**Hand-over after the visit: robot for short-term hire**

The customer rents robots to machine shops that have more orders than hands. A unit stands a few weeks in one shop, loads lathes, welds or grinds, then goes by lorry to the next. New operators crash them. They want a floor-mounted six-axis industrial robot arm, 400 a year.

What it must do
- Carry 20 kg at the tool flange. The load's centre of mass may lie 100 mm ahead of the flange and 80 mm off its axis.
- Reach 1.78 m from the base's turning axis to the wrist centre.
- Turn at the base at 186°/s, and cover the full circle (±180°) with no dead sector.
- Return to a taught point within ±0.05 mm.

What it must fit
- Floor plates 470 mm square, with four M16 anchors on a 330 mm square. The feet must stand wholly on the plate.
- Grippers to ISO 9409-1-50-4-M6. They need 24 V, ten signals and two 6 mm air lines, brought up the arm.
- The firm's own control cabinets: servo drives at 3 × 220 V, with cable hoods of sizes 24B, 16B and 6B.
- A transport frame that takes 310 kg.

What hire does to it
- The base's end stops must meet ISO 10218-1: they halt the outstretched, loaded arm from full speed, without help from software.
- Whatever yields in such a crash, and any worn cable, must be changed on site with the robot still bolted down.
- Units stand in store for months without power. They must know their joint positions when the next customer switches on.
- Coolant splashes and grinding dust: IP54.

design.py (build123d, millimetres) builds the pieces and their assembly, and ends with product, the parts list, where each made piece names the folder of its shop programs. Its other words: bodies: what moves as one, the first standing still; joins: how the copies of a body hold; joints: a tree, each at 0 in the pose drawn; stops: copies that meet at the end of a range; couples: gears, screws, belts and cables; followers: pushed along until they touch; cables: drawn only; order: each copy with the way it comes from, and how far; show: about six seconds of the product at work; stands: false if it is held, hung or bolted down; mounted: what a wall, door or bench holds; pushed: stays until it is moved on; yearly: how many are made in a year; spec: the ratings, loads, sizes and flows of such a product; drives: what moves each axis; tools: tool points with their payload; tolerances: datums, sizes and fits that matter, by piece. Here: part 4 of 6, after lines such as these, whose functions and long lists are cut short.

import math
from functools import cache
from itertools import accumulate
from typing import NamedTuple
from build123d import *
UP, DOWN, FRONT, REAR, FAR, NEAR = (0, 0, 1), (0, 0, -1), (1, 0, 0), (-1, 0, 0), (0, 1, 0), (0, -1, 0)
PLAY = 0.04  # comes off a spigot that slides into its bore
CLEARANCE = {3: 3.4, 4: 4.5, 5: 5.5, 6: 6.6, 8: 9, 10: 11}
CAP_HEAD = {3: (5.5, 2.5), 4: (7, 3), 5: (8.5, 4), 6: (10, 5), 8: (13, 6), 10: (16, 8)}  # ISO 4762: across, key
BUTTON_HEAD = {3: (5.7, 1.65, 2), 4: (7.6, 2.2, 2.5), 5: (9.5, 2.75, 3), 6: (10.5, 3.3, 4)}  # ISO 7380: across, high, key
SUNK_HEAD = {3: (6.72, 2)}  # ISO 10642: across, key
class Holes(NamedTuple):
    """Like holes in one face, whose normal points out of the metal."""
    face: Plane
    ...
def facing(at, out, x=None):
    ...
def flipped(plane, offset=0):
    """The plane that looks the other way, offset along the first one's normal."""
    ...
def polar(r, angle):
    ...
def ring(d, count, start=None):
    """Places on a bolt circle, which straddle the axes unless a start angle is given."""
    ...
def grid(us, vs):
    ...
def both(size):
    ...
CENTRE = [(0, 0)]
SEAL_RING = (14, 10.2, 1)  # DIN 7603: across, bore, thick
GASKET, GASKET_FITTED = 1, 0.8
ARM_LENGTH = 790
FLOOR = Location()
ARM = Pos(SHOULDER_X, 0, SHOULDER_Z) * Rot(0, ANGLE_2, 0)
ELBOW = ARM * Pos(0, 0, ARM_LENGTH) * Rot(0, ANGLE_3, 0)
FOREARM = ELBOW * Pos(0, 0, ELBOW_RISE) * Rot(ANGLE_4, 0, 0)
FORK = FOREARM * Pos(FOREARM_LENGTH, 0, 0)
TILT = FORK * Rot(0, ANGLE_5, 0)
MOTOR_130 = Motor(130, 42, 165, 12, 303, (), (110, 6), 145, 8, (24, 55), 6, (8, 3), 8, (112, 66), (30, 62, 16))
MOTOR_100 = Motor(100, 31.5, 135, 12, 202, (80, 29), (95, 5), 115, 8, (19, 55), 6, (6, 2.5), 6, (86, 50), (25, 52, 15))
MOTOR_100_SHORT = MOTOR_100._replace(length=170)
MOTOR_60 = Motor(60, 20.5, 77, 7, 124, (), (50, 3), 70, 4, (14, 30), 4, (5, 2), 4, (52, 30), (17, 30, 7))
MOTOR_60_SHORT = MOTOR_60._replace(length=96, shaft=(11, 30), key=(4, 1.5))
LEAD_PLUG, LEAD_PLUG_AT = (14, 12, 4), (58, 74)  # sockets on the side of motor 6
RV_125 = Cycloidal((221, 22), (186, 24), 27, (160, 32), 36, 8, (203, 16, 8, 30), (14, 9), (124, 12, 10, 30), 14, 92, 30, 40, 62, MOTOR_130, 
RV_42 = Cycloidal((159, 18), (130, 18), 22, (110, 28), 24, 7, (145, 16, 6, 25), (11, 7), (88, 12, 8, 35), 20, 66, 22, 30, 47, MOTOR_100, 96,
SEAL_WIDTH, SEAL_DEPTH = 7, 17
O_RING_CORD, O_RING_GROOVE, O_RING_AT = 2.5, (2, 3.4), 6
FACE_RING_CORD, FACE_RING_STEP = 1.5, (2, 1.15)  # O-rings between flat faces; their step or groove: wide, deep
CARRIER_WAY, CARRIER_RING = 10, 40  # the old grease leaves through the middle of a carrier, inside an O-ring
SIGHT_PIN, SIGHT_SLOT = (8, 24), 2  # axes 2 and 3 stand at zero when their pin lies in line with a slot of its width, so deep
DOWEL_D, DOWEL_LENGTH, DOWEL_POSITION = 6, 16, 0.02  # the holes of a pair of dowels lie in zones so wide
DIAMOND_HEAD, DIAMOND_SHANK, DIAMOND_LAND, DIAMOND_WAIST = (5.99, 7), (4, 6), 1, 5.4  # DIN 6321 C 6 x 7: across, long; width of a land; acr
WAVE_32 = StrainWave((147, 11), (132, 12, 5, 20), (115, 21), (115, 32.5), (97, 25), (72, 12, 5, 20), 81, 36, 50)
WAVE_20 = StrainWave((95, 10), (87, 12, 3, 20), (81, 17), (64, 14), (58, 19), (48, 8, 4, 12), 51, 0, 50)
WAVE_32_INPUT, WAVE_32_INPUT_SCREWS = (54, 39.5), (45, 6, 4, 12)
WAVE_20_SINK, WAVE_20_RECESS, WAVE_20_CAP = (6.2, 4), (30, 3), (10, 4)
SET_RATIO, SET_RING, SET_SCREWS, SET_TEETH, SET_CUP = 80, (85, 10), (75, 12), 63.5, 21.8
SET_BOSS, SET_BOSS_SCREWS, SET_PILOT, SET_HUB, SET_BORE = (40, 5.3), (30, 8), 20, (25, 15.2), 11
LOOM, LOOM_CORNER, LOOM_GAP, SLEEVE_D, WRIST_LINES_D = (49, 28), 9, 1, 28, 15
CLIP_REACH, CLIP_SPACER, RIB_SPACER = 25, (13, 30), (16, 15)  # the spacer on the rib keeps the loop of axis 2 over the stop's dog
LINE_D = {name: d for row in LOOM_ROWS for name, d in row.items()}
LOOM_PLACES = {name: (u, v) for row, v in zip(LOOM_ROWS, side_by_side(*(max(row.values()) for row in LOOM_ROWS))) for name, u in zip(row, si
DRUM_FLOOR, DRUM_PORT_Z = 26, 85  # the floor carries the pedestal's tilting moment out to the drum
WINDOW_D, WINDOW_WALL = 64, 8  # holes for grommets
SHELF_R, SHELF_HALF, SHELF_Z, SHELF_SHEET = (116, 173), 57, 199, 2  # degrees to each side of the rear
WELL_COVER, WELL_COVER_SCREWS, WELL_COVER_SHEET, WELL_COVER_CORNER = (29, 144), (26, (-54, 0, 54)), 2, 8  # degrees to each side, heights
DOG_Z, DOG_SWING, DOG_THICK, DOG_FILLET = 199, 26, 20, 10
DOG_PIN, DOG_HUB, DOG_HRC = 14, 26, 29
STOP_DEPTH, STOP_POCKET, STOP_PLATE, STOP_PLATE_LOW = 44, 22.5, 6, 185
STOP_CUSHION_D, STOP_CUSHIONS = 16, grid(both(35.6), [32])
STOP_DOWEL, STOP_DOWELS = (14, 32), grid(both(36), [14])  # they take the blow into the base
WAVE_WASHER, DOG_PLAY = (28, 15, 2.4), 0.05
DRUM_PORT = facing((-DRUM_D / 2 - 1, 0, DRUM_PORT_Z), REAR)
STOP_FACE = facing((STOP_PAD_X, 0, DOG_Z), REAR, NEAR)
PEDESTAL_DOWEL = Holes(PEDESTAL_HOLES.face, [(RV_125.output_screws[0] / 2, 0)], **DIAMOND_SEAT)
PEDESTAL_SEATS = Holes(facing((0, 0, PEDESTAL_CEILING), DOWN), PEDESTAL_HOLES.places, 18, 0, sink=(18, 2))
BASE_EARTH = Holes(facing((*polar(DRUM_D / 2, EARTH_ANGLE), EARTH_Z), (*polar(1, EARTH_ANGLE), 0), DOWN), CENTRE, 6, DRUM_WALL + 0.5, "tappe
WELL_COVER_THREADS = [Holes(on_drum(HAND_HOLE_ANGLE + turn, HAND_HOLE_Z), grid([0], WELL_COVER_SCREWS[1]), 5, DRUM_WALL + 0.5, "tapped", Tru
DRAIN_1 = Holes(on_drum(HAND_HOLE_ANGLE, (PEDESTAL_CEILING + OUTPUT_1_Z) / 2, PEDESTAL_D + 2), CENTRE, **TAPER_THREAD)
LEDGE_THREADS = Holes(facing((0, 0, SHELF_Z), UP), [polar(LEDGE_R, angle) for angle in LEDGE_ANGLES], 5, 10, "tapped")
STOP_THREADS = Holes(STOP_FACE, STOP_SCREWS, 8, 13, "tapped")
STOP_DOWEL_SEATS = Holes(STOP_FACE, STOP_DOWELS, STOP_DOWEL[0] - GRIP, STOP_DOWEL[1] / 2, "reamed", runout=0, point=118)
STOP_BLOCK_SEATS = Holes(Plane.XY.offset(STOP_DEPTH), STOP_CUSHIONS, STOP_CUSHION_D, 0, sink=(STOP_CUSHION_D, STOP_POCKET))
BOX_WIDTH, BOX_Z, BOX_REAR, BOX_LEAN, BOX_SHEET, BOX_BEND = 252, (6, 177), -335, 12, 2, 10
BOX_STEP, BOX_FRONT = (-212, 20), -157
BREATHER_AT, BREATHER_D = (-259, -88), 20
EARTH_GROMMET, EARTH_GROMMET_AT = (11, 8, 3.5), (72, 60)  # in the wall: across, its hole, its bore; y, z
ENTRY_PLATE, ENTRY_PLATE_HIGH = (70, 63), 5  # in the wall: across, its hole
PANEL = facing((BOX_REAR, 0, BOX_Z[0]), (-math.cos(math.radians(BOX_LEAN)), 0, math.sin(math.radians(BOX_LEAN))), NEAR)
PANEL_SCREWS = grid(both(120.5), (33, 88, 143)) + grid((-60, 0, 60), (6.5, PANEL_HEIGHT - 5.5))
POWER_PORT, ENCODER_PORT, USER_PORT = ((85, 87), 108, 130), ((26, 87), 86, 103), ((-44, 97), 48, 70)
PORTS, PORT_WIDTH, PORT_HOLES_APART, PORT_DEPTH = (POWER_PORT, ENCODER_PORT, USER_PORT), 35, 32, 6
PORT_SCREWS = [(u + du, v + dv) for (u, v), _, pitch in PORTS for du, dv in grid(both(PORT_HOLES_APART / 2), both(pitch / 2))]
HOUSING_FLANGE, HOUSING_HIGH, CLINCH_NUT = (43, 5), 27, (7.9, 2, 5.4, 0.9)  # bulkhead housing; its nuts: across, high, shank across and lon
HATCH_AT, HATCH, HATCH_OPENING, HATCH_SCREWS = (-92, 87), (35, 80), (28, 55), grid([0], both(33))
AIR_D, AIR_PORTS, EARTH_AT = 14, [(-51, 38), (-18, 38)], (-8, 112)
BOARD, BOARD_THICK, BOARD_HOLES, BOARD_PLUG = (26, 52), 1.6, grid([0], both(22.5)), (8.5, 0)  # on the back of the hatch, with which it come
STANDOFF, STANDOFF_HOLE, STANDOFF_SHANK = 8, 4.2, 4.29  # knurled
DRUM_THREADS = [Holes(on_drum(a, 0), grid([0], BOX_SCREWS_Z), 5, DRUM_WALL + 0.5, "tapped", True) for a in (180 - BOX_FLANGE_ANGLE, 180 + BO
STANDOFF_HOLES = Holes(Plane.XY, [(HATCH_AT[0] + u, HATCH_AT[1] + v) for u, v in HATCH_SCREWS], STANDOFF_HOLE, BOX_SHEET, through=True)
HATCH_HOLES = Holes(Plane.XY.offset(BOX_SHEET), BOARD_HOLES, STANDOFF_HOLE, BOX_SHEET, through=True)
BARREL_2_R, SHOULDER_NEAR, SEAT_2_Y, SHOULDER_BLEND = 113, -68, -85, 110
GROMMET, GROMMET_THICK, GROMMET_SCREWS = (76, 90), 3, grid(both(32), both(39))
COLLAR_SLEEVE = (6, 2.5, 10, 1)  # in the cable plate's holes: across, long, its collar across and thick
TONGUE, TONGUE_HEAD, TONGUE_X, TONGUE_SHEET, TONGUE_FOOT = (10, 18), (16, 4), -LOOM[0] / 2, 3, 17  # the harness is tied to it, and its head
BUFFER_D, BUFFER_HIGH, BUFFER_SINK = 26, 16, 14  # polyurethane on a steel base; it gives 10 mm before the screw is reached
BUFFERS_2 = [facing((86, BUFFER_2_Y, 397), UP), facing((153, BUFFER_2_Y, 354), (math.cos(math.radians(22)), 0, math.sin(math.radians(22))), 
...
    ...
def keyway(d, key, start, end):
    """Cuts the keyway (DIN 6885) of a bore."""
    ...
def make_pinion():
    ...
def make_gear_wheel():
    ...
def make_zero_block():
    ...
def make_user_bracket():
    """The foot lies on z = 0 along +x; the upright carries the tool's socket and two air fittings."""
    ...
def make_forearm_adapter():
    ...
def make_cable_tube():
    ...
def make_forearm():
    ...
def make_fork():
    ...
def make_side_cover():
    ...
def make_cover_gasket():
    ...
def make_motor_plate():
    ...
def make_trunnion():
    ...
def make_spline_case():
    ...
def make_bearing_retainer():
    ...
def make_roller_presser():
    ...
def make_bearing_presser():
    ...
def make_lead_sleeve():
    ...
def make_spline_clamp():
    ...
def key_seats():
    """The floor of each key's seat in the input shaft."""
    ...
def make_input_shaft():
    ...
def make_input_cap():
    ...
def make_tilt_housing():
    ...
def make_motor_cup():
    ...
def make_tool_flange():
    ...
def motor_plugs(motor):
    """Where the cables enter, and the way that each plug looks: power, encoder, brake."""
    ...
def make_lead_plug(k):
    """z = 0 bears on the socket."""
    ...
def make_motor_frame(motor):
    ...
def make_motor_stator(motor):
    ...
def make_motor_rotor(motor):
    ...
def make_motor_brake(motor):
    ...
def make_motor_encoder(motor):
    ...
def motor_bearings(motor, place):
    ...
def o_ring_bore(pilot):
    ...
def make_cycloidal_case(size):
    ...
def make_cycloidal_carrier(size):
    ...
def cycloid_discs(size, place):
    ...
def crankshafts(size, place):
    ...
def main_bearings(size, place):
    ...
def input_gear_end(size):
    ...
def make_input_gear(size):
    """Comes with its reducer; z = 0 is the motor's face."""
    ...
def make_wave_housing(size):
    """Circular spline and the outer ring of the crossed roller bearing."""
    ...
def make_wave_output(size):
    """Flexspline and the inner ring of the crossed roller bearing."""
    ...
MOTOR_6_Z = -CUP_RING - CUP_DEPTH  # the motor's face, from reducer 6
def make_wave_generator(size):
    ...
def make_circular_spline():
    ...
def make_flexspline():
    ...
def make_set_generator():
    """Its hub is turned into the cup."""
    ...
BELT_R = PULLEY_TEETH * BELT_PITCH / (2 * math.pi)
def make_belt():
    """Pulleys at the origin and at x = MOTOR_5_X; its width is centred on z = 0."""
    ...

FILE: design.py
def make_pulley(d, key, hub, flange_z):
    """z = 0 is where its teeth begin. Each pulley has one flange, the driving one inside and the driven one outside, so that the belt goes straight on."""
    flange, thick = PULLEY_FLANGE
    with BuildPart() as pulley:
        with BuildSketch():
            Circle(BELT_R - BELT_LAND - 0.05)
            with PolarLocations(BELT_R - BELT_LAND, PULLEY_TEETH, 180 / PULLEY_TEETH):
                add(outline([(-2.15, -0.7), (-1.75, -1.2), (-1.05, -1.55), (0.1, -1.85), (0.1, 1.85), (-1.05, 1.55), (-1.75, 1.2), (-2.15, 0.7)]), mode=Mode.SUBTRACT)
        extrude(amount=PULLEY_WIDTH)
        barrel(level(flange_z), flange, 0, thick)
        barrel(Plane.XY, hub[0], -hub[1], 0)
        barrel(level(PULLEY_WIDTH), PULLEY_RECESS[0], -PULLEY_RECESS[1], thick, mode=Mode.SUBTRACT)
        barrel(Plane.XY, d, -hub[1], PULLEY_WIDTH, mode=Mode.SUBTRACT)
        keyway(d, key, -hub[1], PULLEY_WIDTH)
    return pulley.part


@cache
def make_lip_seal(size):
    """DIN 3760 type A; the lip looks up."""
    r, h, w = size.sleeve / 2, (size.seal - size.sleeve) / 2, SEAL_WIDTH
    case = [(0.93, 0), (1, 0.1), (1, 0.9), (0.93, 1), (0.76, 1), (0.72, 0.95), (0.72, 0.28)]
    lip = [(0.3, 0.28), (0.25, 0.42), (0.36, 0.6), (0.36, 0.88), (0.3, 0.95), (0.23, 0.95), (0, 0.72), (0.2, 0.28), (0.22, 0)]
    with BuildPart() as seal:
        turned([(r + a * h, b * w) for a, b in case] + [(r + a * w, b * w) for a, b in lip])
    return seal.part


@cache
def make_o_ring(inside, cord=O_RING_CORD):
    with BuildPart() as o_ring:
        Torus((inside + cord) / 2, cord / 2)
    return o_ring.part


@cache
def make_ring(outside, inside, thick):
    """Washers, and the rings of a bearing."""
    with BuildPart() as washer:
        barrel(Plane.XY, outside, 0, thick, inside)
    return washer.part


def make_inner_ring(size):
    inner, outer, width = size
    return make_ring(inner + 0.3 * (outer - inner), inner, width)


def make_outer_ring(size):
    inner, outer, width = size
    return make_ring(outer, inner + 0.3 * (outer - inner) + 0.1, width)


def make_wrist_ring(inner):
    """A ring of the far bearing of axis 5, whose deep groove takes the thrust of the spring."""
    bore, outside, wide = WRIST_BEARING
    r, ball = (bore + 0.3 * (outside - bore)) / 2, 2
    with BuildPart() as race:
        add(make_inner_ring(WRIST_BEARING) if inner else make_outer_ring(WRIST_BEARING))
        with Locations((0, 0, wide / 2)):
            Torus(r, ball if inner else ball + 0.05, mode=Mode.ADD if inner else Mode.SUBTRACT)
    return race.part


def make_roller_ring(inner):
    """A ring of the crossed roller bearing, whose V-shaped race takes thrust both ways."""
    bore, outside, wide = ROLLER_BEARING
    r, back, roller = bore / 2 + 2.4 + (0 if inner else 0.05), (bore if inner else outside) / 2, 2
    with BuildPart() as race:
        turned([(back, wide), (back, 0), (r, 0), (r, wide / 2 - roller), (r + roller, wide / 2), (r, wide / 2 + roller), (r, wide)])
    return race.part


# ================================================================ bought: fasteners and fittings
@cache
def make_key():
    wide, _, long = INPUT_KEY
    with BuildPart() as key:
        pad(oblong((wide, long), wide / 2), Plane.XY, wide)
    return key.part


def make_circlip():
    groove, thick, _ = CIRCLIP
    with BuildPart() as clip:
        barrel(Plane.XY, groove + 3.6, 0, thick, groove)
        pad(oblong((3.3, 9), 1.5, (groove / 2 + 1.65, 0)), Plane.XY, thick)
        pad(oblong((groove, 2.5), 0, (groove / 2, 0)), Plane.XY, thick, mode=Mode.SUBTRACT)
        drill(Holes(level(thick), grid([groove / 2 + 1.6], both(2.9)), 1.5, thick, through=True))
    return clip.part


def hex_prism(flats, start, end, mode=Mode.ADD):
    pad(outline([polar(flats / math.sqrt(3), 60 * k) for k in range(6)]), level(start), end - start, mode=mode)


@cache
def make_screw(kind):
    """Cap screws are ISO 4762, button screws ISO 7380, countersunk screws ISO 10642."""
    d, length = map(int, kind.rpartition("M")[2].split("x"))
    tip = [(0, -length), (0.4 * d, -length), (d / 2, 0.1 * d - length)]
    with BuildPart() as screw:
        if kind.startswith("Cap"):
            (head, key), high = CAP_HEAD[d], d
            turned(tip + [(d / 2, 0), (head / 2, 0), (head / 2, 0.9 * d), (head / 2 - 0.1 * d, d), (0, d)])
        elif kind.startswith("Button"):
            head, high, key = BUTTON_HEAD[d]
            turned(tip + [(d / 2, 0), (head / 2, 0), (head / 2, 0.15 * high), (0.44 * head, 0.45 * high), (0.34 * head, 0.8 * high), (0.22 * head, high), (0, high)])
        else:
            (head, key), high = SUNK_HEAD[d], 0
            turned(tip + [(d / 2, (d - head) / 2), (head / 2, 0), (0, 0)])
        hex_prism(key, 0.45 * high or -0.4 * d, high, Mode.SUBTRACT)
    return screw.part


@cache
def make_dowel(d, length, edge=0):
    edge = edge or 0.1 * d
    with BuildPart() as dowel:
        turned([(0, 0), (d / 2 - edge, 0), (d / 2, edge), (d / 2, length - edge), (d / 2 - edge, length), (0, length)])
    return dowel.part


@cache
def make_diamond_pin():
    """z = 0 is its shoulder; the shank below it is pressed in, and the head bears on two lands, which look along y."""
    (d, high), (across, long) = DIAMOND_HEAD, DIAMOND_SHANK
    head, shank, edge = d / 2, across / 2, 0.1 * across
    tip = math.sqrt(head ** 2 - (DIAMOND_LAND / 2) ** 2) * DIAMOND_WAIST / (DIAMOND_WAIST - DIAMOND_LAND)
    with BuildPart() as pin:
        turned([(0, 0), (head, 0), (head, high - 3 * edge), (head - edge, high), (0, high)])
        pad(outline([(DIAMOND_WAIST / 2, 0), (0, tip), (-DIAMOND_WAIST / 2, 0), (0, -tip)]), Plane.XY, high, mode=Mode.INTERSECT)
        turned([(0, -long), (shank - edge, -long), (shank, edge - long), (shank, 0), (0, 0)])
    return pin.part


@cache
def make_nut(d, flats, high):
    with BuildPart() as nut:
        hex_prism(flats, 0, high)
        barrel(Plane.XY, d, 0, high, mode=Mode.SUBTRACT)
    return nut.part


@cache
def make_screw_plug():
    with BuildPart() as plug:
        turned([(0, -8), (4.3, -8), (5, -7.3), (5, -1.5), (4.2, -1.5), (4.2, 0), (7, 0), (7, 2.5), (6.5, 3), (0, 3)])
        hex_prism(5, -2, 3, Mode.SUBTRACT)
    return plug.part


@cache
def make_taper_plug():
    with BuildPart() as plug:
        turned([(0, -8), (4.4, -8), (5, -7.4), (5, -0.6), (4.4, 0), (0, 0)])
        hex_prism(5, -4, 0, Mode.SUBTRACT)
    return plug.part


@cache
def make_buffer():
    r = BUFFER_D / 2
    with BuildPart() as buffer:
        turned([(CLEARANCE[6] / 2, 0), (r, 0), (r, BUFFER_HIGH - 2), (r - 2, BUFFER_HIGH), (6, BUFFER_HIGH), (6, BUFFER_HIGH - BUFFER_SINK), (CLEARANCE[6] / 2, BUFFER_HIGH - BUFFER_SINK)])
    return buffer.part


BULKHEAD_THREAD = 11


@cache
def make_bulkhead(d, flats, high, bore_d):
    """A fitting that a nut holds in a sheet: z = 0 is the sheet's outer face."""
    with BuildPart() as fitting:
        hex_prism(flats, 0, 5)
        turned([(0, -BULKHEAD_THREAD), (d / 2, -BULKHEAD_THREAD), (d / 2, high - 1), (d / 2 - 1, high), (0, high)])
        if bore_d:
            barrel(Plane.XY, bore_d, -BULKHEAD_THREAD, high, mode=Mode.SUBTRACT)
    return fitting.part


def make_connector(port):
    """Bulkhead housing of a heavy-duty connector, with its gasket, its insert and the two levers that lock the cabinet's hood; z = 0 is the panel's outer face."""
    (_, length, pitch), (wide, thick) = port, HOUSING_FLANGE
    collar, bar = pitch / 2 - 4.5, pitch / 2 + 8
    with BuildPart() as socket:
        pad(oblong((wide, pitch + 10), 4), Plane.XY, thick)
        pad(oblong((wide - 2, 2 * collar), 4), Plane.XY, HOUSING_HIGH)
        pad(oblong((PORT_WIDTH - 1, length - 1), 2), Plane.XY, -BOX_SHEET - PORT_DEPTH)
        pad(oblong((PORT_WIDTH, 2 * collar - 6), 2), level(HOUSING_HIGH), -12, mode=Mode.SUBTRACT)
        pad(oblong((3, 6), 0, (PORT_WIDTH / 2 - 1, length / 4)), level(HOUSING_HIGH), -12)  # key
        for s in both(1):
            lever = outline([(s * y, z) for y, z in ((collar - 20, 8), (bar + 2.5, 14), (bar + 2.5, 22), (collar - 12, HOUSING_HIGH + 6), (collar - 20, HOUSING_HIGH + 6))], 3)
            for x in both(wide / 2 + 0.5):
                extrude(Plane.YZ.offset(x) * lever, 0.75, both=True)
                barrel(facing((x, s * (collar - 15), 14), (-x, 0, 0), FAR), 6, 0, 2)  # pivot
            barrel(facing((0, s * (bar - 0.5), 18), FRONT), 5, *both(wide / 2))  # grip
        drill(Holes(level(thick), grid(both(PORT_HOLES_APART / 2), both(pitch / 2)), CLEARANCE[4], thick, through=True))
        drill(Holes(level(HOUSING_HIGH - 12), grid(both(7), [8 * k for k in range(-(length // 20), length // 20 + 1)]), 2.5, 8, through=True))
    return socket.part


@cache
def make_standoff(floor=0):
    """z = 0 is the sheet's outer face; a blind one has a floor."""
    with BuildPart() as standoff:
        turned([(0, 0), (STANDOFF_SHANK / 2, 0), (STANDOFF_SHANK / 2, BOX_SHEET), (2.7, BOX_SHEET), (2.7, STANDOFF), (0, STANDOFF)])
        barrel(Plane.XY, 3, floor, STANDOFF, mode=Mode.SUBTRACT)
    return standoff.part


@cache
def make_clinch_nut():
    d, high, shank, long = CLINCH_NUT
    with BuildPart() as nut:
        turned([(2, -long), (shank / 2, -long), (shank / 2, 0), (d / 2, 0), (d / 2, high), (2, high)])
    return nut.part


@cache
def make_collar_sleeve():
    (d, long, collar, thick), r = COLLAR_SLEEVE, CLEARANCE[4] / 2
    with BuildPart() as sleeve:
        turned([(r, 0), (d / 2, 0), (d / 2, long), (collar / 2, long), (collar / 2, long + thick), (r, long + thick)])
    return sleeve.part


TOOTHED_WASHER, EARTH_NUT = (11, 6.4, 0.7), (6, 10, 5.2)
LUG_PALM, LUG_TUBE, LUG_END = (11, 0.8), (3.9, 2.3, 5), 16  # DIN 46234 6-2.5: wide, thick; across, bore, long; from the screw


@cache
def make_ring_terminal():
    """The palm lies on z = 0; the wire leaves along +x."""
    (wide, thick), (tube, bore_d, long) = LUG_PALM, LUG_TUBE
    with BuildPart() as terminal:
        barrel(Plane.XY, wide, 0, thick)
        pad(oblong((LUG_END - long, tube + 1), 0, ((LUG_END - long) / 2, 0)), Plane.XY, thick)
        mouth = facing((LUG_END, 0, tube / 2), FRONT)
        barrel(mouth, tube - 0.1, -long - 1, 0)
        barrel(mouth, bore_d, -long, 0, mode=Mode.SUBTRACT)
        drill(Holes(level(thick), CENTRE, TOOTHED_WASHER[1], thick, through=True))
    return terminal.part


class Clip(NamedTuple):
    """P-clip: its tab lies on z = 0 with the hole at the origin; the cable runs along x."""
    d: float
    reach: float  # from the screw to the cable
    wide: float
    band: float
    screw: int

    @property
    def eye(self):
        return 0, self.reach, self.d / 2 + self.band


HARNESS_CLIP, RIB_CLIP = Clip(SLEEVE_D, CLIP_REACH, 15, 1.5, 6), Clip(SLEEVE_D, CLIP_REACH + 2, 20, 1.5, 8)
SHOULDER_CLIP, WRIST_CLIP = Clip(15, 16, 15, 1.5, 6), Clip(sum(LEADS_6), 15, 10, 1.2, 4)
RIB_CLIP_TURN, ELBOW_CLIP_TURN = 110, 35
TIP_GROMMET = (TIP_BORE + 1.5, 12)  # across, thick
TIE_BAND, TIE_HEAD = (7.6, 1.6), (12, 7.6)


@cache
def make_p_clip(size):
    eye, tab = facing(size.eye, FRONT), size.reach + size.wide / 2 - 1
    with BuildPart() as clip:
        barrel(eye, size.d + 2 * size.band, *both(size.wide / 2))
        pad(oblong((size.wide, tab), 0, (0, (tab - size.wide) / 2)), Plane.XY, 2 * size.band)
        barrel(eye, size.d, *both(size.wide), mode=Mode.SUBTRACT)
        drill(Holes(level(2 * size.band), CENTRE, CLEARANCE[size.screw], 2 * size.band, through=True))
    return clip.part


def make_cable_tie():
    """Drawn tight round the loom and the bracket's tongue, and cut short: it takes the pull of the loop of axis 1 off the plugs."""
    wide, thick = TIE_BAND
    with BuildPart() as tie:
        with BuildSketch(), Locations((-TONGUE_SHEET / 2, 0)):
            for grow, mode in ((thick, Mode.ADD), (0, Mode.SUBTRACT)):
                RectangleRounded(LOOM[0] + TONGUE_SHEET + 2 * grow, LOOM[1] + 2 * grow, LOOM_CORNER + grow, mode=mode)
        extrude(amount=wide)
        pad(oblong(TIE_HEAD, 1, (0, (LOOM[1] + thick + TIE_HEAD[1]) / 2)), Plane.XY, wide)
    return tie.part


@cache
def make_grommet(blind=True):
    """Snaps into a window: blind in the arm, open in the base; z = 0 is the outer face."""
    r = WINDOW_D / 2
    with BuildPart() as grommet:
        turned([(0, 1), (r + 2, 1.5), (r + 3, 0), (r, 0), (r, -WINDOW_WALL), (r + 1.5, -WINDOW_WALL), (r - 1, -WINDOW_WALL - 3), (r - 4, -WINDOW_WALL - 3), (r - 4, -2), (0, -2)])
        if not blind:
            barrel(Plane.XY, 2 * (r - 4), -2, 2, mode=Mode.SUBTRACT)
    return grommet.part


def make_entry_plate():
    """It snaps into the box's wall, whose inner face is z = 0, and seals and grips each line in a membrane of its own."""
    lip, r = (d / 2 for d in ENTRY_PLATE)
    with BuildPart() as plate:
        turned([(0, -ENTRY_PLATE_HIGH), (lip - 2, -ENTRY_PLATE_HIGH), (lip, 0), (r, 0), (r, BOX_SHEET), (r + 0.8, BOX_SHEET), (r - 0.5, BOX_SHEET + 3), (0, BOX_SHEET + 3)])
        drill(*(Holes(level(BOX_SHEET + 3), [place], LINE_D[name], ENTRY_PLATE_HIGH + BOX_SHEET + 3, through=True) for name, place in LOOM_PLACES.items()))
    return plate.part


def make_earth_grommet():
    lip, r, inner = (d / 2 for d in EARTH_GROMMET)
    with BuildPart() as grommet:
        turned([(inner, -2), (r - 0.5, -2), (r + 0.8, 0), (r, 0), (r, BOX_SHEET), (lip, BOX_SHEET), (lip, BOX_SHEET + 1.5), (inner, BOX_SHEET + 1.5)])
    return grommet.part


def make_lead_grommet():
    """Split, with a hole over each socket of motor 6."""
    d, thick = LEAD_GROMMET
    with BuildPart() as grommet:
        barrel(Plane.XY, d + 1, 0, thick)
        for x, lead_d in zip(both((LEAD_PLUG_AT[1] - LEAD_PLUG_AT[0]) / 2), LEADS_6[::-1]):
            barrel(facing((x, 0, 0), UP), lead_d, 0, thick, mode=Mode.SUBTRACT)
    return grommet.part


# ================================================================ where the units stand
def on(link, plane, z=0):
    return link * plane.offset(z).location


CASE_1, CASE_2, CASE_3 = on(FLOOR, SEAT_1), on(FLOOR, SEAT_2), on(ELBOW, SEAT_3)
CARRIER_1, CARRIER_2, CARRIER_3 = CASE_1, on(ARM, facing((0, SEAT_2_Y, 0), NEAR)), on(ARM, facing((0, SEAT_3_Y, ARM_LENGTH), NEAR))
MOTOR_1, MOTOR_2 = on(FLOOR, flipped(MOTOR_1_FACE)), on(FLOOR, flipped(MOTOR_2_FACE))
MOTOR_3, MOTOR_4 = on(ELBOW, flipped(MOTOR_3_FACE)), on(ELBOW, flipped(MOTOR_4_FACE))
PINION = MOTOR_4 * Pos(0, 0, MOTOR_100_SHORT.shoulder)
UNIT_4 = on(ELBOW, SEAT_4)

INPUT_4 = UNIT_4 * Rot(0, 0, 180 / WHEEL_TEETH)
WHEEL = INPUT_4 * Pos(0, 0, GEARS_X - SEAT_4_X)
ALONG = FOREARM * facing((0, 0, 0), FRONT, UP).location
OUTPUT_4, ADAPTER, TUBE, FOREARM_ROOT = (ALONG * Pos(0, 0, x) for x in (SEAT_4_X, OUTPUT_4_X, FOREARM_X + ADAPTER_SPIGOT[1], FOREARM_X))
SET_FACE = facing((0, -SEAT_5_Y, 0), NEAR)
UNIT_5, OUTPUT_5 = on(FORK, SET_FACE), on(TILT, SET_FACE)
ROLLERS, INPUT_BEARING_PLACE, TIP_BEARING_PLACE = on(TILT, TILT_SIDES[0], CLAMP_GAP - ROLLER_BEARING[2]), UNIT_5 * Pos(0, 0, INPUT_BEARING_Z), OUTPUT_5 * Pos(0, 0, CLAMP_Z - TIP_BEARING[2])
KEYS = [on(UNIT_5, floor) for floor in key_seats()]
MOTOR_5 = on(FORK, MOTOR_5_SEAT)
DRIVING_PULLEY, DRIVEN_PULLEY = MOTOR_5 * Pos(0, 0, PULLEY_Y - MOTOR_5_Y), UNIT_5 * Pos(0, 0, PULLEY_Y - SEAT_5_Y)
TRUNNION, BEARING = on(FORK, FORK_SEATS[1]), on(TILT, TILT_SIDES[1], CLAMP_GAP - WRIST_BEARING[2])
PRESSERS = [on(TILT, face, CLAMP_GAP) for face in TILT_SIDES]
COVERS = [on(FORK, face, GASKET_FITTED) for face in FORK_SIDES]
CUP, UNIT_6 = on(TILT, TILT_FACE), on(TILT, TILT_FACE, CUP_RING)
MOTOR_6, TOOL = UNIT_6 * Pos(0, 0, MOTOR_6_Z), UNIT_6 * Pos(0, 0, WAVE_20.output[1])
LEAD_PLUGS = [on(MOTOR_6, facing(at, out)) for at, out in motor_plugs(MOTOR_60_SHORT)]
STOP, PANEL_OUT, PANEL_IN = on(FLOOR, STOP_FACE), on(FLOOR, PANEL), on(FLOOR, PANEL, -BOX_SHEET)
DOG = STOP * Pos(0, 0, STOP_DEPTH - STOP_POCKET + DOG_PLAY)
BOX_WALL = Plane.YZ.offset(BOX_STEP[0] - BOX_SHEET).location
UNDER = Rot(180, 0, 0)
HATCH_PLACE = PANEL_OUT * Pos(*HATCH_AT, GASKET_FITTED)
BOARD_PLACE = HATCH_PLACE * Pos(0, 0, BOX_SHEET - STANDOFF) * UNDER
CAPS = [on(ARM, recess.face, -recess.steps[0][1]) for recess in (FOOT_RECESS, HEAD_RECESS)]
CAP_RINGS = [(place * Pos(0, 0, recess.steps[0][1] / 2), recess.steps[0][0] - 2 * CAP_GROOVE[1]) for place, recess in zip(CAPS, (FOOT_RECESS, HEAD_RECESS))]
CARRIER_FACES = [place * Pos(0, 0, size.output[1]) for place, size in ((CARRIER_1, RV_125), (CARRIER_2, RV_125), (CARRIER_3, RV_42))]
SIGHT_PINS = [on(link, hole.face, -hole.depth) for link, hole in ((FLOOR, SIGHT_2_HOLE), (ELBOW, SIGHT_3_HOLE))]
TAPER_PLUGS = [on(link, hole.face) for link, hole in ((FLOOR, GREASE_2), (FLOOR, DRAIN_1), *((ARM, drain) for drain in HUB_DRAINS))]
BREATHER = Pos(*BREATHER_AT, BOX_Z[1])
ZERO = on(ELBOW, ZERO_FACE)
BRACKET_PLACE = on(ELBOW, BRACKET_FACE)
UPRIGHT = BRACKET_PLACE * facing((0, 0, 0), REAR, UP).location
SOCKET = UPRIGHT * Pos(*BRACKET_SOCKET)
AIR_FITTINGS = [PANEL_OUT * Pos(*at) for at in AIR_PORTS] + [UPRIGHT * Pos(*at) for at in BRACKET_AIR]
BUFFERS = [on(FLOOR, face) for face in BUFFERS_2] + [on(ARM, face) for face in BUFFERS_3]
SPACERS = [on(ARM, holes.face) for holes in ARM_CLIP_THREADS]
CLIPS = [*(place * Pos(0, 0, CLIP_SPACER[1]) for place in SPACERS), on(ELBOW, CLIP_THREAD.face) * Rot(0, 0, ELBOW_CLIP_TURN)]
RIB_SPACER_PLACE = on(FLOOR, RIB_THREADS.face) * Pos(*RIB_CLIP_AT)
RIB_CLIP_PLACE = RIB_SPACER_PLACE * Pos(0, 0, RIB_SPACER[1]) * Rot(0, 0, RIB_CLIP_TURN)
SHOULDER_CLIP_PLACE = on(FLOOR, SHROUD_THREADS[1].face) * Pos(*SHROUD_THREADS[1].places[1]) * Rot(0, 0, 180)
WRIST_CLIP_PLACE = on(FORK, WRIST_CLIP_THREAD.face)
WINDOWS = [on(ARM, facing((0, ARM_INNER, z), FAR)) for z in ARM_WINDOWS]
TIE_BRACKET = on(FLOOR, GROMMET_THREADS.face, COLLAR_SLEEVE[1] + COLLAR_SLEEVE[3])
WASHER_THICK, BONDED_SEALS = 2, {8: (14, 8.7, 1), 6: (11, 6.7, 1)}


def seats(link, holes, z=0):
    """A place at each hole of a table, z above its face."""
    return [on(link, holes.face, z) * Pos(*place) for place in holes.places]


def circle_seats(place, screws, z, turn=0):
    return [place * Pos(x, y, z) * Rot(turn, 0, 0) for x, y in ring(*screws[:2])]


PLUGS = [*seats(FLOOR, GREASE_1), *seats(FLOOR, DRAIN_2), *seats(ELBOW, GREASE_3), *seats(ELBOW, GREASE_4), *seats(ELBOW, DRAINS_3), *seats(ELBOW, OIL_LEVEL_4)]
DIAMOND_PINS = [place for link, holes in ((FLOOR, PEDESTAL_DOWEL), (ARM, FOOT_DOWEL), (ARM, HEAD_DOWEL)) for place in seats(link, holes)]
DOWELS = [place for link, holes in ((ADAPTER, ADAPTER_DOWEL), (FOREARM_ROOT, TIP_DOWEL)) for place in seats(link, holes, -DOWEL_LENGTH / 2)]
PULLEY_WASHERS = [place * Pos(0, 0, PULLEY_WIDTH - PULLEY_RECESS[1]) for place in (DRIVING_PULLEY, DRIVEN_PULLEY)]
PINION_WASHER = MOTOR_4 * Pos(0, 0, GEARS_X + GEAR_WIDTH - MOTOR_4_X)
GEAR_ENDS = [place * Pos(0, 0, input_gear_end(size)) for place, size in ((MOTOR_1, RV_125), (MOTOR_2, RV_125), (MOTOR_3, RV_42))]
ROOT_WASHERS, TIP_WASHERS = seats(ADAPTER, ADAPTER_THREADS, ROOT_FLANGE[1] - WASHER_SEAT[0]), seats(FORK, FORK_THREADS, TIP_FLANGE[1] - WASHER_SEAT[0])
# Earth: the stud of the panel, then a screw each in base, turntable and lower arm; each has a toothed washer on a spot masked from the paint.
EARTHS = [PANEL_IN * Pos(*EARTH_AT) * UNDER * Rot(0, 0, -90), *seats(FLOOR, BASE_EARTH), seats(FLOOR, SHROUD_THREADS[1])[0] * Rot(0, 0, 180), *seats(ARM, ARM_EARTH)]
TERMINALS = [place * Pos(0, 0, TOOTHED_WASHER[2]) for place in EARTHS]

# What each set of screws fastens: its kind, the body that carries it, and the seats of its heads.
# The screws of motors 1 and 2 are reached along the frames' corner channels with a key 350 long.
# Cap screws are of class 12.9. All screws but those of the earth, the hatch and the well's cover go in with thread locker, which also seals the threads that run through.
SCREWS = {
    "carrier 1": ("Cap screw M10x30", "base", seats(FLOOR, PEDESTAL_SEATS, -PEDESTAL_SEATS.sink[1])),
    "carrier 2": ("Cap screw M10x30", "lower arm", [seat * UNDER for seat in seats(ARM, FOOT_HOLES, -RV_125.grip)]),
    "carrier 3": ("Cap screw M8x35", "lower arm", [seat * UNDER for seat in seats(ARM, HEAD_HOLES, -RV_42.grip)]),
    "case 1": ("Cap screw M8x30", "turntable", circle_seats(CASE_1, RV_125.case_screws, RV_125.flange[1] - RV_125.sink[1])),
    "case 2": ("Cap screw M8x30", "turntable", circle_seats(CASE_2, RV_125.case_screws, RV_125.flange[1] - RV_125.sink[1])),
    "case 3": ("Cap screw M6x25", "elbow", circle_seats(CASE_3, RV_42.case_screws, RV_42.flange[1] - RV_42.sink[1])),
    "motor 1": ("Cap screw M8x25", "turntable", seats(FLOOR, MOTOR_1_THREADS, MOTOR_130.flange)),
    "motor 2": ("Cap screw M8x25", "turntable", seats(FLOOR, MOTOR_2_THREADS, MOTOR_130.flange)),
    "motor 3": ("Cap screw M8x25", "elbow", seats(ELBOW, MOTOR_3_THREADS, MOTOR_100.flange)),
    "motor 4": ("Cap screw M8x25", "elbow", seats(ELBOW, MOTOR_4_THREADS, MOTOR_100.flange)),
    "input 1": ("Cap screw M8x35", "rotor 1", [GEAR_ENDS[0] * Pos(0, 0, BONDED_SEALS[8][2])]),
    "input 2": ("Cap screw M8x35", "rotor 2", [GEAR_ENDS[1] * Pos(0, 0, BONDED_SEALS[8][2])]),
    "input 3": ("Cap screw M6x25", "rotor 3", [GEAR_ENDS[2] * Pos(0, 0, BONDED_SEALS[6][2])]),
    "stop": ("Cap screw M8x60", "base", seats(FLOOR, STOP_THREADS, STOP_DEPTH + STOP_PLATE)),
    "box left": ("Button screw M5x10", "base", seats(FLOOR, DRUM_THREADS[0], BOX_SHEET)),
    "box right": ("Button screw M5x10", "base", seats(FLOOR, DRUM_THREADS[1], BOX_SHEET)),
    **{f"well cover {k + 1}": ("Button screw M5x10", "base", seats(FLOOR, holes, WELL_COVER_SHEET)) for k, holes in enumerate(WELL_COVER_THREADS)},
    "loop shelf": ("Button screw M5x10", "base", seats(FLOOR, LEDGE_THREADS, SHELF_SHEET)),
    "earth stud": ("Button screw M6x12", "base", [PANEL_OUT * Pos(*EARTH_AT)]),
    **{f"earth of {body}": ("Cap screw M6x10", body, [place * Pos(0, 0, LUG_PALM[1])]) for place, body in zip(TERMINALS[1:], ("base", "turntable", "lower arm"))},
    "panel": ("Button screw M4x8", "base", [PANEL_OUT * Pos(*at) for at in PANEL_SCREWS]),
    "connectors": ("Button screw M4x10", "base", [PANEL_OUT * Pos(*at, HOUSING_FLANGE[1]) for at in PORT_SCREWS]),
    "hatch": ("Button screw M3x8", "base", [HATCH_PLACE * Pos(*at, BOX_SHEET) for at in HATCH_SCREWS]),
    "board": ("Button screw M3x6", "base", [BOARD_PLACE * Pos(*at, BOARD_THICK) for at in BOARD_HOLES]),
    "cable plate": ("Button screw M4x10", "turntable", [TIE_BRACKET * Pos(*at) for at in GROMMET_SCREWS[2:]]),
    "tie bracket": ("Button screw M4x12", "turntable", [TIE_BRACKET * Pos(*at, TONGUE_SHEET) for at in GROMMET_SCREWS[:2]]),
    **{f"buffer {k + 1}": ("Button screw M6x12", "turntable" if k < 2 else "lower arm", [place * Pos(0, 0, BUFFER_HIGH - BUFFER_SINK)]) for k, place in enumerate(BUFFERS)},
    "rib clip": ("Cap screw M8x30", "turntable", [RIB_CLIP_PLACE * Pos(0, 0, 2 * RIB_CLIP.band)]),
    "shoulder clip": ("Cap screw M6x10", "turntable", [SHOULDER_CLIP_PLACE * Pos(0, 0, 2 * SHOULDER_CLIP.band)]),
    "arm clips": ("Cap screw M6x45", "lower arm", [place * Pos(0, 0, 2 * HARNESS_CLIP.band) for place in CLIPS[:2]]),
    "elbow clip": ("Cap screw M6x10", "elbow", [CLIPS[2] * Pos(0, 0, 2 * HARNESS_CLIP.band)]),
    "bracket": ("Cap screw M6x10", "elbow", seats(ELBOW, BRACKET_THREADS, BRACKET_SHEET)),
    "zero block": ("Cap screw M5x25", "elbow", seats(ZERO, ZERO_BLOCK_HOLES, -ZERO_BLOCK_HOLES.sink[1])),
    "pinion": ("Cap screw M6x16", "rotor 4", [PINION_WASHER * Pos(0, 0, WASHER_THICK)]),
    "wheel": ("Cap screw M4x12", "input 4", circle_seats(WHEEL, WAVE_32_INPUT_SCREWS, WHEEL_RECESS[1], 180)),
    "unit 4": ("Cap screw M5x20", "elbow", seats(ELBOW, SEAT_4_THREADS, WAVE_32.flange[1])),
    "adapter": ("Cap screw M5x20", "forearm", seats(ADAPTER, ADAPTER_HOLES, -ADAPTER_HOLES.sink[1])),
    "forearm": ("Cap screw M8x35", "forearm", [place * Pos(0, 0, ROOT_WASHER[2]) for place in ROOT_WASHERS]),
    "fork": ("Cap screw M5x20", "forearm", [place * Pos(0, 0, TIP_WASHER[2]) for place in TIP_WASHERS]),
    "spline case": ("Cap screw M3x10", "forearm", seats(UNIT_5, CASE_HOLES, -CASE_HOLES.sink[1])),
    "unit 5": ("Cap screw M4x20", "forearm", seats(UNIT_5, INPUT_CAP_HOLES)),
    "output 5": ("Cap screw M6x20", "tilt", seats(OUTPUT_5, CLAMP_HOLES)),
    "retainer": ("Countersunk screw M3x6", "forearm", seats(UNIT_5, CASE_END_HOLES)),
    "roller presser": ("Countersunk screw M3x8", "tilt", seats(PRESSERS[0], ROLLER_PRESSER_HOLES)),
    "bearing presser": ("Countersunk screw M3x8", "tilt", seats(PRESSERS[1], WRIST_PRESSER_HOLES)),
    "trunnion": ("Cap screw M4x12", "forearm", seats(FORK, FORK_SEAT_THREADS[1], TRUNNION_FLANGE)),
    "motor 5": ("Cap screw M4x12", "forearm", circle_seats(MOTOR_5, (MOTOR_60.circle, 4), -MOTOR_60.flange, 180)),
    "motor plate": ("Cap screw M4x12", "forearm", seats(FORK, MOTOR_PLATE_THREADS, MOTOR_PLATE_THICK)),
    "driving pulley": ("Button screw M4x10", "rotor 5", [PULLEY_WASHERS[0] * Pos(0, 0, SHAFT_WASHER[2])]),
    "driven pulley": ("Button screw M4x10", "input 5", [PULLEY_WASHERS[1] * Pos(0, 0, SHAFT_WASHER[2])]),
    "wrist clip": ("Button screw M4x8", "forearm", seats(FORK, WRIST_CLIP_THREAD, 2 * WRIST_CLIP.band)),
    "near cover": ("Cap screw M4x12", "forearm", seats(FORK, COVER_THREADS[0], GASKET_FITTED + COVER_SEAT)),
    "far cover": ("Cap screw M4x12", "forearm", seats(FORK, COVER_THREADS[1], GASKET_FITTED + COVER_SEAT)),
    "motor 6": ("Cap screw M4x12", "tilt", seats(CUP, CUP_THREADS, MOTOR_60.flange)),
    "generator 6": ("Cap screw M4x10", "rotor 6", [MOTOR_6 * Pos(0, 0, MOTOR_60_SHORT.shaft[1] + 2)]),
    "unit 6": ("Cap screw M3x20", "tilt", seats(TILT, TILT_THREADS, CUP_RING + WAVE_20.flange[1] - WAVE_20_SINK[1])),
    "tool flange": ("Cap screw M4x12", "flange", seats(TOOL, TOOL_HOLES, -TOOL_HOLES.sink[1])),
}


def screws(kind):
    return [seat * make_screw(kind) for k, _, places in SCREWS.values() if k == kind for seat in places]


if __name__ == "__main__":
    cover, gasket = make_side_cover(), make_cover_gasket()
    assembly = Compound(children=[
        FLOOR * make_base(),  # Base-1
        on(FLOOR, DRUM_PORT) * make_grommet(blind=False),  # Base grommet-1
        Pos(0, 0, SHELF_Z) * make_loop_shelf(),  # Loop shelf-1
        FLOOR * make_well_cover(),  # Well cover-1
        *[place * make_dowel(*STOP_DOWEL) for place in seats(FLOOR, STOP_DOWEL_SEATS, -STOP_DOWEL_SEATS.depth)],  # Stop dowel
        STOP * make_stop_block(),  # Stop block-1
        STOP * make_dowel(DOG_PIN, STOP_DEPTH + STOP_PLATE),  # Dog pin-1
        DOG * make_stop_dog(),  # Stop dog-1
        DOG * Pos(0, 0, DOG_THICK) * make_ring(*WAVE_WASHER),  # Wave washer-1
        *[place * make_dowel(STOP_CUSHION_D - PLAY, DOG_THICK, 0.5) for place in seats(STOP, STOP_BLOCK_SEATS, -STOP_POCKET)],  # Stop pad
        STOP * Pos(0, 0, STOP_DEPTH) * make_stop_plate(),  # Stop plate-1
        FLOOR * make_box_shell(),  # Box shell-1
        Pos(0, 0, BOX_Z[0]) * make_box_floor(),  # Box floor-1
        BOX_WALL * make_box_wall(),  # Box wall-1
        BOX_WALL * Pos(0, DRUM_PORT_Z) * make_entry_plate(),  # Entry plate-1
        BOX_WALL * Pos(*EARTH_GROMMET_AT) * make_earth_grommet(),  # Earth grommet-1
        PANEL_IN * Pos(0, 0, -GASKET_FITTED) * make_box_frame(),  # Box frame-1
        PANEL_IN * Pos(0, 0, -(GASKET + GASKET_FITTED) / 2) * make_panel_gasket(),  # Panel gasket-1
        PANEL_OUT * make_connector_panel(),  # Connector panel-1
        *[PANEL_IN * Pos(*at) * UNDER * make_clinch_nut() for at in PORT_SCREWS],  # Clinch nut
        PANEL_OUT * Pos(*POWER_PORT[0]) * make_connector(POWER_PORT),  # Power socket-1
        PANEL_OUT * Pos(*ENCODER_PORT[0]) * make_connector(ENCODER_PORT),  # Encoder socket-1
        PANEL_OUT * Pos(*USER_PORT[0]) * make_connector(USER_PORT),  # User socket-1
        HATCH_PLACE * Pos(0, 0, -(GASKET + GASKET_FITTED) / 2) * make_hatch_gasket(),  # Hatch gasket-1
        HATCH_PLACE * make_battery_hatch(),  # Battery hatch-1
        *[place * UNDER * make_standoff(1) for place in seats(HATCH_PLACE, HATCH_HOLES)],  # Board standoff
        *[place * UNDER * make_standoff() for place in seats(PANEL_OUT, STANDOFF_HOLES)],  # Hatch standoff
        BOARD_PLACE * make_battery_board(),  # Battery board-1
        *[place * make_ring(*TOOTHED_WASHER) for place in EARTHS],  # Toothed washer
        *[place * make_ring_terminal() for place in TERMINALS],  # Earth terminal
        TERMINALS[0] * Pos(0, 0, LUG_PALM[1]) * make_nut(*EARTH_NUT),  # Earth nut-1
        *[place * make_bulkhead(AIR_D, 17, 15, 6.2) for place in AIR_FITTINGS],  # Air fitting
        *[place * Pos(0, 0, -sheet) * UNDER * make_nut(AIR_D, 17, 4) for place, sheet in zip(AIR_FITTINGS, [BOX_SHEET] * 2 + [BRACKET_SHEET] * 2)],  # Air fitting nut
        BREATHER * make_bulkhead(BREATHER_D, 24, 12, 0),  # Breather-1
        BREATHER * Pos(0, 0, -BOX_SHEET) * UNDER * make_nut(BREATHER_D, 24, 5),  # Breather nut-1
        FLOOR * make_turntable(),  # Turntable-1
        on(FLOOR, GROMMET_THREADS.face) * make_cable_plate(),  # Cable plate-1
        *[place * make_collar_sleeve() for place in seats(FLOOR, GROMMET_THREADS)],  # Collar sleeve
        TIE_BRACKET * make_tie_bracket(),  # Tie bracket-1
        TIE_BRACKET * Pos(0, 0, 2 * TONGUE_SHEET) * make_cable_tie(),  # Cable tie-1
        *[place * make_cycloidal_case(RV_125) for place in (CASE_1, CASE_2)],  # Large reducer case
        *[place * make_cycloidal_carrier(RV_125) for place in (CARRIER_1, CARRIER_2)],  # Large reducer carrier
        *[disc for place in (CARRIER_1, CARRIER_2) for disc in cycloid_discs(RV_125, place)],  # Large reducer disc
        *[crank for place in (CARRIER_1, CARRIER_2) for crank in crankshafts(RV_125, place)],  # Large reducer crankshaft

        *[bearing for place in (CASE_1, CASE_2) for bearing in main_bearings(RV_125, place)],  # Large reducer bearing
        *[place * make_input_gear(RV_125) for place in (MOTOR_1, MOTOR_2)],  # Large reducer input gear
        *[place * make_ring(*BONDED_SEALS[8]) for place in GEAR_ENDS[:2]],  # Large bonded seal
        *[place * Pos(0, 0, -O_RING_AT) * make_o_ring(o_ring_bore(RV_125.pilot[0])) for place in (CASE_1, CASE_2)],  # Large O-ring
        *[place * Pos(0, 0, -O_RING_GROOVE[0] / 2) * make_o_ring(CARRIER_RING) for place in CARRIER_FACES],  # Carrier O-ring
        *[place * Pos(0, 0, SEAL_DEPTH - SEAL_WIDTH) * make_lip_seal(RV_125) for place in (MOTOR_1, MOTOR_2)],  # Large lip seal
        *[place * make_motor_frame(MOTOR_130) for place in (MOTOR_1, MOTOR_2)],  # Main motor frame
        *[place * make_motor_stator(MOTOR_130) for place in (MOTOR_1, MOTOR_2)],  # Main motor stator
        *[place * make_motor_rotor(MOTOR_130) for place in (MOTOR_1, MOTOR_2)],  # Main motor rotor
        *[bearing for place in (MOTOR_1, MOTOR_2) for bearing in motor_bearings(MOTOR_130, place)],  # Main motor bearing
        *[place * make_motor_brake(MOTOR_130) for place in (MOTOR_1, MOTOR_2)],  # Main motor brake
        *[place * make_motor_encoder(MOTOR_130) for place in (MOTOR_1, MOTOR_2)],  # Main motor encoder
        ARM * make_lower_arm(),  # Lower arm-1
        CAPS[0] * make_shoulder_cap(),  # Shoulder cap-1
        CAPS[1] * make_elbow_cap(),  # Elbow cap-1
        CAP_RINGS[0][0] * make_o_ring(CAP_RINGS[0][1], CAP_CORD),  # Shoulder cap O-ring-1
        CAP_RINGS[1][0] * make_o_ring(CAP_RINGS[1][1], CAP_CORD),  # Elbow cap O-ring-1
        *[place * make_grommet() for place in WINDOWS],  # Grommet
        *[place * make_buffer() for place in BUFFERS],  # Buffer
        *[place * make_dowel(*SIGHT_PIN) for place in SIGHT_PINS],  # Sight pin
        *[place * make_ring(CLIP_SPACER[0], CLEARANCE[6], CLIP_SPACER[1]) for place in SPACERS],  # Clip spacer
        *[place * make_p_clip(HARNESS_CLIP) for place in CLIPS],  # Harness clip
        RIB_SPACER_PLACE * make_ring(RIB_SPACER[0], CLEARANCE[8], RIB_SPACER[1]),  # Rib spacer-1
        RIB_CLIP_PLACE * make_p_clip(RIB_CLIP),  # Rib clip-1
        SHOULDER_CLIP_PLACE * make_p_clip(SHOULDER_CLIP),  # Shoulder clip-1
        ELBOW * make_elbow_housing(),  # Elbow housing-1
        CASE_3 * make_cycloidal_case(RV_42),  # Elbow reducer case-1
        CARRIER_3 * make_cycloidal_carrier(RV_42),  # Elbow reducer carrier-1
        *cycloid_discs(RV_42, CARRIER_3),  # Elbow reducer disc
        *crankshafts(RV_42, CARRIER_3),  # Elbow reducer crankshaft
        *main_bearings(RV_42, CASE_3),  # Elbow reducer bearing
        MOTOR_3 * make_input_gear(RV_42),  # Elbow reducer input gear-1
        GEAR_ENDS[2] * make_ring(*BONDED_SEALS[6]),  # Small bonded seal-1
        CASE_3 * Pos(0, 0, -O_RING_AT) * make_o_ring(o_ring_bore(RV_42.pilot[0])),  # Small O-ring-1
        MOTOR_3 * Pos(0, 0, SEAL_DEPTH - SEAL_WIDTH) * make_lip_seal(RV_42),  # Small lip seal-1
        on(ELBOW, flipped(TUBE_SEAL_BORE.face), 2) * make_lip_seal(RV_42),  # Small lip seal-2
        MOTOR_3 * make_motor_frame(MOTOR_100),  # Elbow motor frame-1
        MOTOR_3 * make_motor_stator(MOTOR_100),  # Elbow motor stator-1
        MOTOR_3 * make_motor_rotor(MOTOR_100),  # Elbow motor rotor-1
        *motor_bearings(MOTOR_100, MOTOR_3),  # Elbow motor bearing
        MOTOR_3 * make_motor_brake(MOTOR_100),  # Elbow motor brake-1
        MOTOR_3 * make_motor_encoder(MOTOR_100),  # Elbow motor encoder-1
        MOTOR_4 * make_motor_frame(MOTOR_100_SHORT),  # Roll motor frame-1
        MOTOR_4 * make_motor_stator(MOTOR_100_SHORT),  # Roll motor stator-1
        MOTOR_4 * make_motor_rotor(MOTOR_100_SHORT),  # Roll motor rotor-1
        *motor_bearings(MOTOR_100_SHORT, MOTOR_4),  # Roll motor bearing
        MOTOR_4 * make_motor_brake(MOTOR_100_SHORT),  # Roll motor brake-1
        MOTOR_4 * make_motor_encoder(MOTOR_100_SHORT),  # Roll motor encoder-1
        MOTOR_4 * Pos(0, 0, FACE_RING_STEP[1] / 2) * make_o_ring(MOTOR_100.pilot[0], FACE_RING_CORD),  # Roll motor O-ring-1
        PINION * make_pinion(),  # Pinion-1
        PINION_WASHER * make_ring(28, CLEARANCE[6], WASHER_THICK),  # Pinion washer-1
        WHEEL * make_gear_wheel(),  # Gear wheel-1
        UNIT_4 * make_wave_housing(WAVE_32),  # Roll reducer housing-1
        OUTPUT_4 * make_wave_output(WAVE_32),  # Roll reducer output-1
        INPUT_4 * make_wave_generator(WAVE_32),  # Roll reducer wave generator-1
        UNIT_4 * Pos(0, 0, -O_RING_AT) * make_o_ring(o_ring_bore(WAVE_32.rear[0])),  # Roll reducer O-ring-1
        ZERO * make_zero_block(),  # Zero block-1
        on(ZERO, ZERO_BLOCK_PIN.face, -ZERO_BLOCK_PIN.depth) * make_dowel(*ZERO_PIN),  # Zero pin-1
        BRACKET_PLACE * make_user_bracket(),  # User bracket-1
        SOCKET * make_bulkhead(SOCKET_D, 28, 14, 0),  # Tool socket-1
        SOCKET * Pos(0, 0, -BRACKET_SHEET) * UNDER * make_nut(SOCKET_D, 28, 5),  # Tool socket nut-1
        *[place * make_screw_plug() for place in PLUGS],  # Grease plug
        *[place * UNDER * make_ring(*SEAL_RING) for place in PLUGS],  # Sealing ring
        *[place * make_taper_plug() for place in TAPER_PLUGS],  # Taper plug
        *[place * make_diamond_pin() for place in DIAMOND_PINS],  # Diamond pin
        *[place * make_dowel(DOWEL_D, DOWEL_LENGTH) for place in DOWELS],  # Dowel
        ADAPTER * make_forearm_adapter(),  # Forearm adapter-1
        ADAPTER * Pos(0, 0, FACE_RING_STEP[1] / 2) * make_o_ring(ADAPTER_RING, FACE_RING_CORD),  # Adapter O-ring-1
        TUBE * make_cable_tube(),  # Cable tube-1
        FOREARM_ROOT * make_forearm(),  # Forearm-1
        *[place * make_ring(*ROOT_WASHER) for place in ROOT_WASHERS],  # Root washer
        *[place * make_ring(*TIP_WASHER) for place in TIP_WASHERS],  # Tip washer
        FOREARM_ROOT * Pos(0, 0, FOREARM_LONG + TIP_SPIGOT[1]) * UNDER * make_ring(TIP_GROMMET[0], WRIST_LINES_D, TIP_GROMMET[1]),  # Forearm grommet-1
        FORK * make_fork(),  # Fork-1
        *[place * cover for place in COVERS],  # Side cover
        *[place * Pos(0, 0, -(GASKET + GASKET_FITTED) / 2) * gasket for place in COVERS],  # Cover gasket
        WRIST_CLIP_PLACE * make_p_clip(WRIST_CLIP),  # Wrist clip-1
        MOTOR_5 * make_motor_plate(),  # Motor plate-1
        MOTOR_5 * make_motor_frame(MOTOR_60),  # Tilt motor frame-1
        MOTOR_5 * make_motor_stator(MOTOR_60),  # Tilt motor stator-1
        MOTOR_5 * make_motor_rotor(MOTOR_60),  # Tilt motor rotor-1
        *motor_bearings(MOTOR_60, MOTOR_5),  # Tilt motor bearing
        MOTOR_5 * make_motor_brake(MOTOR_60),  # Tilt motor brake-1
        MOTOR_5 * make_motor_encoder(MOTOR_60),  # Tilt motor encoder-1
        DRIVING_PULLEY * make_pulley(MOTOR_60.shaft[0], MOTOR_60.key, (24, PULLEY_Y - MOTOR_5_Y - MOTOR_60.shoulder), -PULLEY_FLANGE[1]),  # Driving pulley-1
        DRIVEN_PULLEY * make_pulley(INPUT_BEARING[0], INPUT_KEY, (INPUT_COLLAR[0], PULLEY_Y - SEAT_5_Y - INPUT_BEARING_Z - INPUT_BEARING[2]), PULLEY_WIDTH),  # Driven pulley-1
        *[place * make_ring(*SHAFT_WASHER) for place in PULLEY_WASHERS],  # Pulley washer
        DRIVEN_PULLEY * Pos(0, 0, PULLEY_WIDTH / 2) * make_belt(),  # Belt-1
        UNIT_5 * make_spline_case(),  # Spline case-1
        UNIT_5 * Pos(0, 0, -FACE_RING_STEP[1] / 2) * make_o_ring(CASE_RING, FACE_RING_CORD),  # Tilt reducer O-ring-1
        UNIT_5 * make_circular_spline(),  # Tilt reducer circular spline-1
        OUTPUT_5 * make_flexspline(),  # Tilt reducer flexspline-1
        UNIT_5 * make_set_generator(),  # Tilt reducer wave generator-1
        OUTPUT_5 * make_spline_clamp(),  # Spline clamp-1
        UNIT_5 * make_input_shaft(),  # Input shaft-1
        *[place * make_key() for place in KEYS],  # Key
        UNIT_5 * Pos(0, 0, SET_RING[1] - SET_HUB[1] - CIRCLIP[1]) * make_circlip(),  # Circlip-1
        UNIT_5 * make_input_cap(),  # Input cap-1
        INPUT_BEARING_PLACE * make_inner_ring(INPUT_BEARING),  # Input bearing inner ring-1
        INPUT_BEARING_PLACE * make_outer_ring(INPUT_BEARING),  # Input bearing outer ring-1
        TIP_BEARING_PLACE * make_inner_ring(TIP_BEARING),  # Tip bearing inner ring-1
        TIP_BEARING_PLACE * make_outer_ring(TIP_BEARING),  # Tip bearing outer ring-1
        ROLLERS * make_roller_ring(inner=True),  # Roller bearing inner ring-1
        ROLLERS * make_roller_ring(inner=False),  # Roller bearing outer ring-1
        UNIT_5 * make_bearing_retainer(),  # Bearing retainer-1
        PRESSERS[0] * make_roller_presser(),  # Roller presser-1
        TRUNNION * make_trunnion(),  # Trunnion-1
        BEARING * make_wrist_ring(True),  # Wrist bearing inner ring-1
        BEARING * make_wrist_ring(False),  # Wrist bearing outer ring-1
        PRESSERS[1] * make_bearing_presser(),  # Bearing presser-1
        PRESSERS[1] * make_ring(*BEARING_SPRING),  # Bearing spring-1
        LEAD_PLUGS[0] * make_lead_plug(0),  # Power plug-1
        LEAD_PLUGS[1] * make_lead_plug(1),  # Encoder plug-1
        on(TILT, TILT_SIDES[1], LEAD_SLEEVE_Y - TILT_SIDE) * make_lead_sleeve(),  # Lead sleeve-1
        on(TILT, TILT_SIDES[1], LEAD_SLEEVE_END - LEAD_GROMMET[1] - TILT_SIDE) * make_lead_grommet(),  # Lead grommet-1
        TILT * make_tilt_housing(),  # Tilt housing-1
        CUP * make_motor_cup(),  # Motor cup-1
        on(CUP, CUP_THREADS.face, -FACE_RING_STEP[1] / 2) * make_o_ring(CUP_SEAL, FACE_RING_CORD),  # Flange motor O-ring-1
        MOTOR_6 * make_motor_frame(MOTOR_60_SHORT),  # Flange motor frame-1
        MOTOR_6 * make_motor_stator(MOTOR_60_SHORT),  # Flange motor stator-1
        MOTOR_6 * make_motor_rotor(MOTOR_60_SHORT),  # Flange motor rotor-1
        *motor_bearings(MOTOR_60_SHORT, MOTOR_6),  # Flange motor bearing
        MOTOR_6 * make_motor_brake(MOTOR_60_SHORT),  # Flange motor brake-1
        MOTOR_6 * make_motor_encoder(MOTOR_60_SHORT),  # Flange motor encoder-1
        UNIT_6 * make_wave_housing(WAVE_20),  # Flange reducer housing-1
        UNIT_6 * make_wave_output(WAVE_20),  # Flange reducer output-1
        UNIT_6 * make_wave_generator(WAVE_20),  # Flange reducer wave generator-1
        UNIT_6 * Pos(0, 0, -O_RING_AT) * make_o_ring(o_ring_bore(WAVE_20.rear[0])),  # Flange reducer O-ring-1
        TOOL * Pos(0, 0, -WAVE_20_RECESS[1] - WAVE_20_CAP[1]) * make_dowel(WAVE_20_CAP[0] + 0.3, WAVE_20_CAP[1], 0.5),  # Sealing cap-1
        TOOL * make_tool_flange(),  # Tool flange-1
        *screws("Cap screw M10x30"),  # Cap screw M10x30
        *screws("Cap screw M8x60"),  # Cap screw M8x60
        *screws("Cap screw M8x35"),  # Cap screw M8x35
        *screws("Cap screw M8x30"),  # Cap screw M8x30
        *screws("Cap screw M8x25"),  # Cap screw M8x25
        *screws("Cap screw M6x45"),  # Cap screw M6x45
        *screws("Cap screw M6x25"),  # Cap screw M6x25
        *screws("Cap screw M6x20"),  # Cap screw M6x20
        *screws("Cap screw M6x16"),  # Cap screw M6x16
        *screws("Cap screw M6x10"),  # Cap screw M6x10
        *screws("Cap screw M5x25"),  # Cap screw M5x25
        *screws("Cap screw M5x20"),  # Cap screw M5x20
        *screws("Cap screw M4x20"),  # Cap screw M4x20
        *screws("Cap screw M4x12"),  # Cap screw M4x12
        *screws("Cap screw M4x10"),  # Cap screw M4x10
        *screws("Cap screw M3x20"),  # Cap screw M3x20
        *screws("Cap screw M3x10"),  # Cap screw M3x10
        *screws("Button screw M6x12"),  # Button screw M6x12
        *screws("Button screw M5x10"),  # Button screw M5x10
        *screws("Button screw M4x12"),  # Button screw M4x12
        *screws("Button screw M4x10"),  # Button screw M4x10
        *screws("Button screw M4x8"),  # Button screw M4x8
        *screws("Button screw M3x8"),  # Button screw M3x8
        *screws("Button screw M3x6"),  # Button screw M3x6
        *screws("Countersunk screw M3x8"),  # Countersunk screw M3x8
        *screws("Countersunk screw M3x6"),  # Countersunk screw M3x6
    ])


# ================================================================ names
def copies(name, last, first=1):
    return [f"{name}-{k}" for k in range(first, last + 1)]
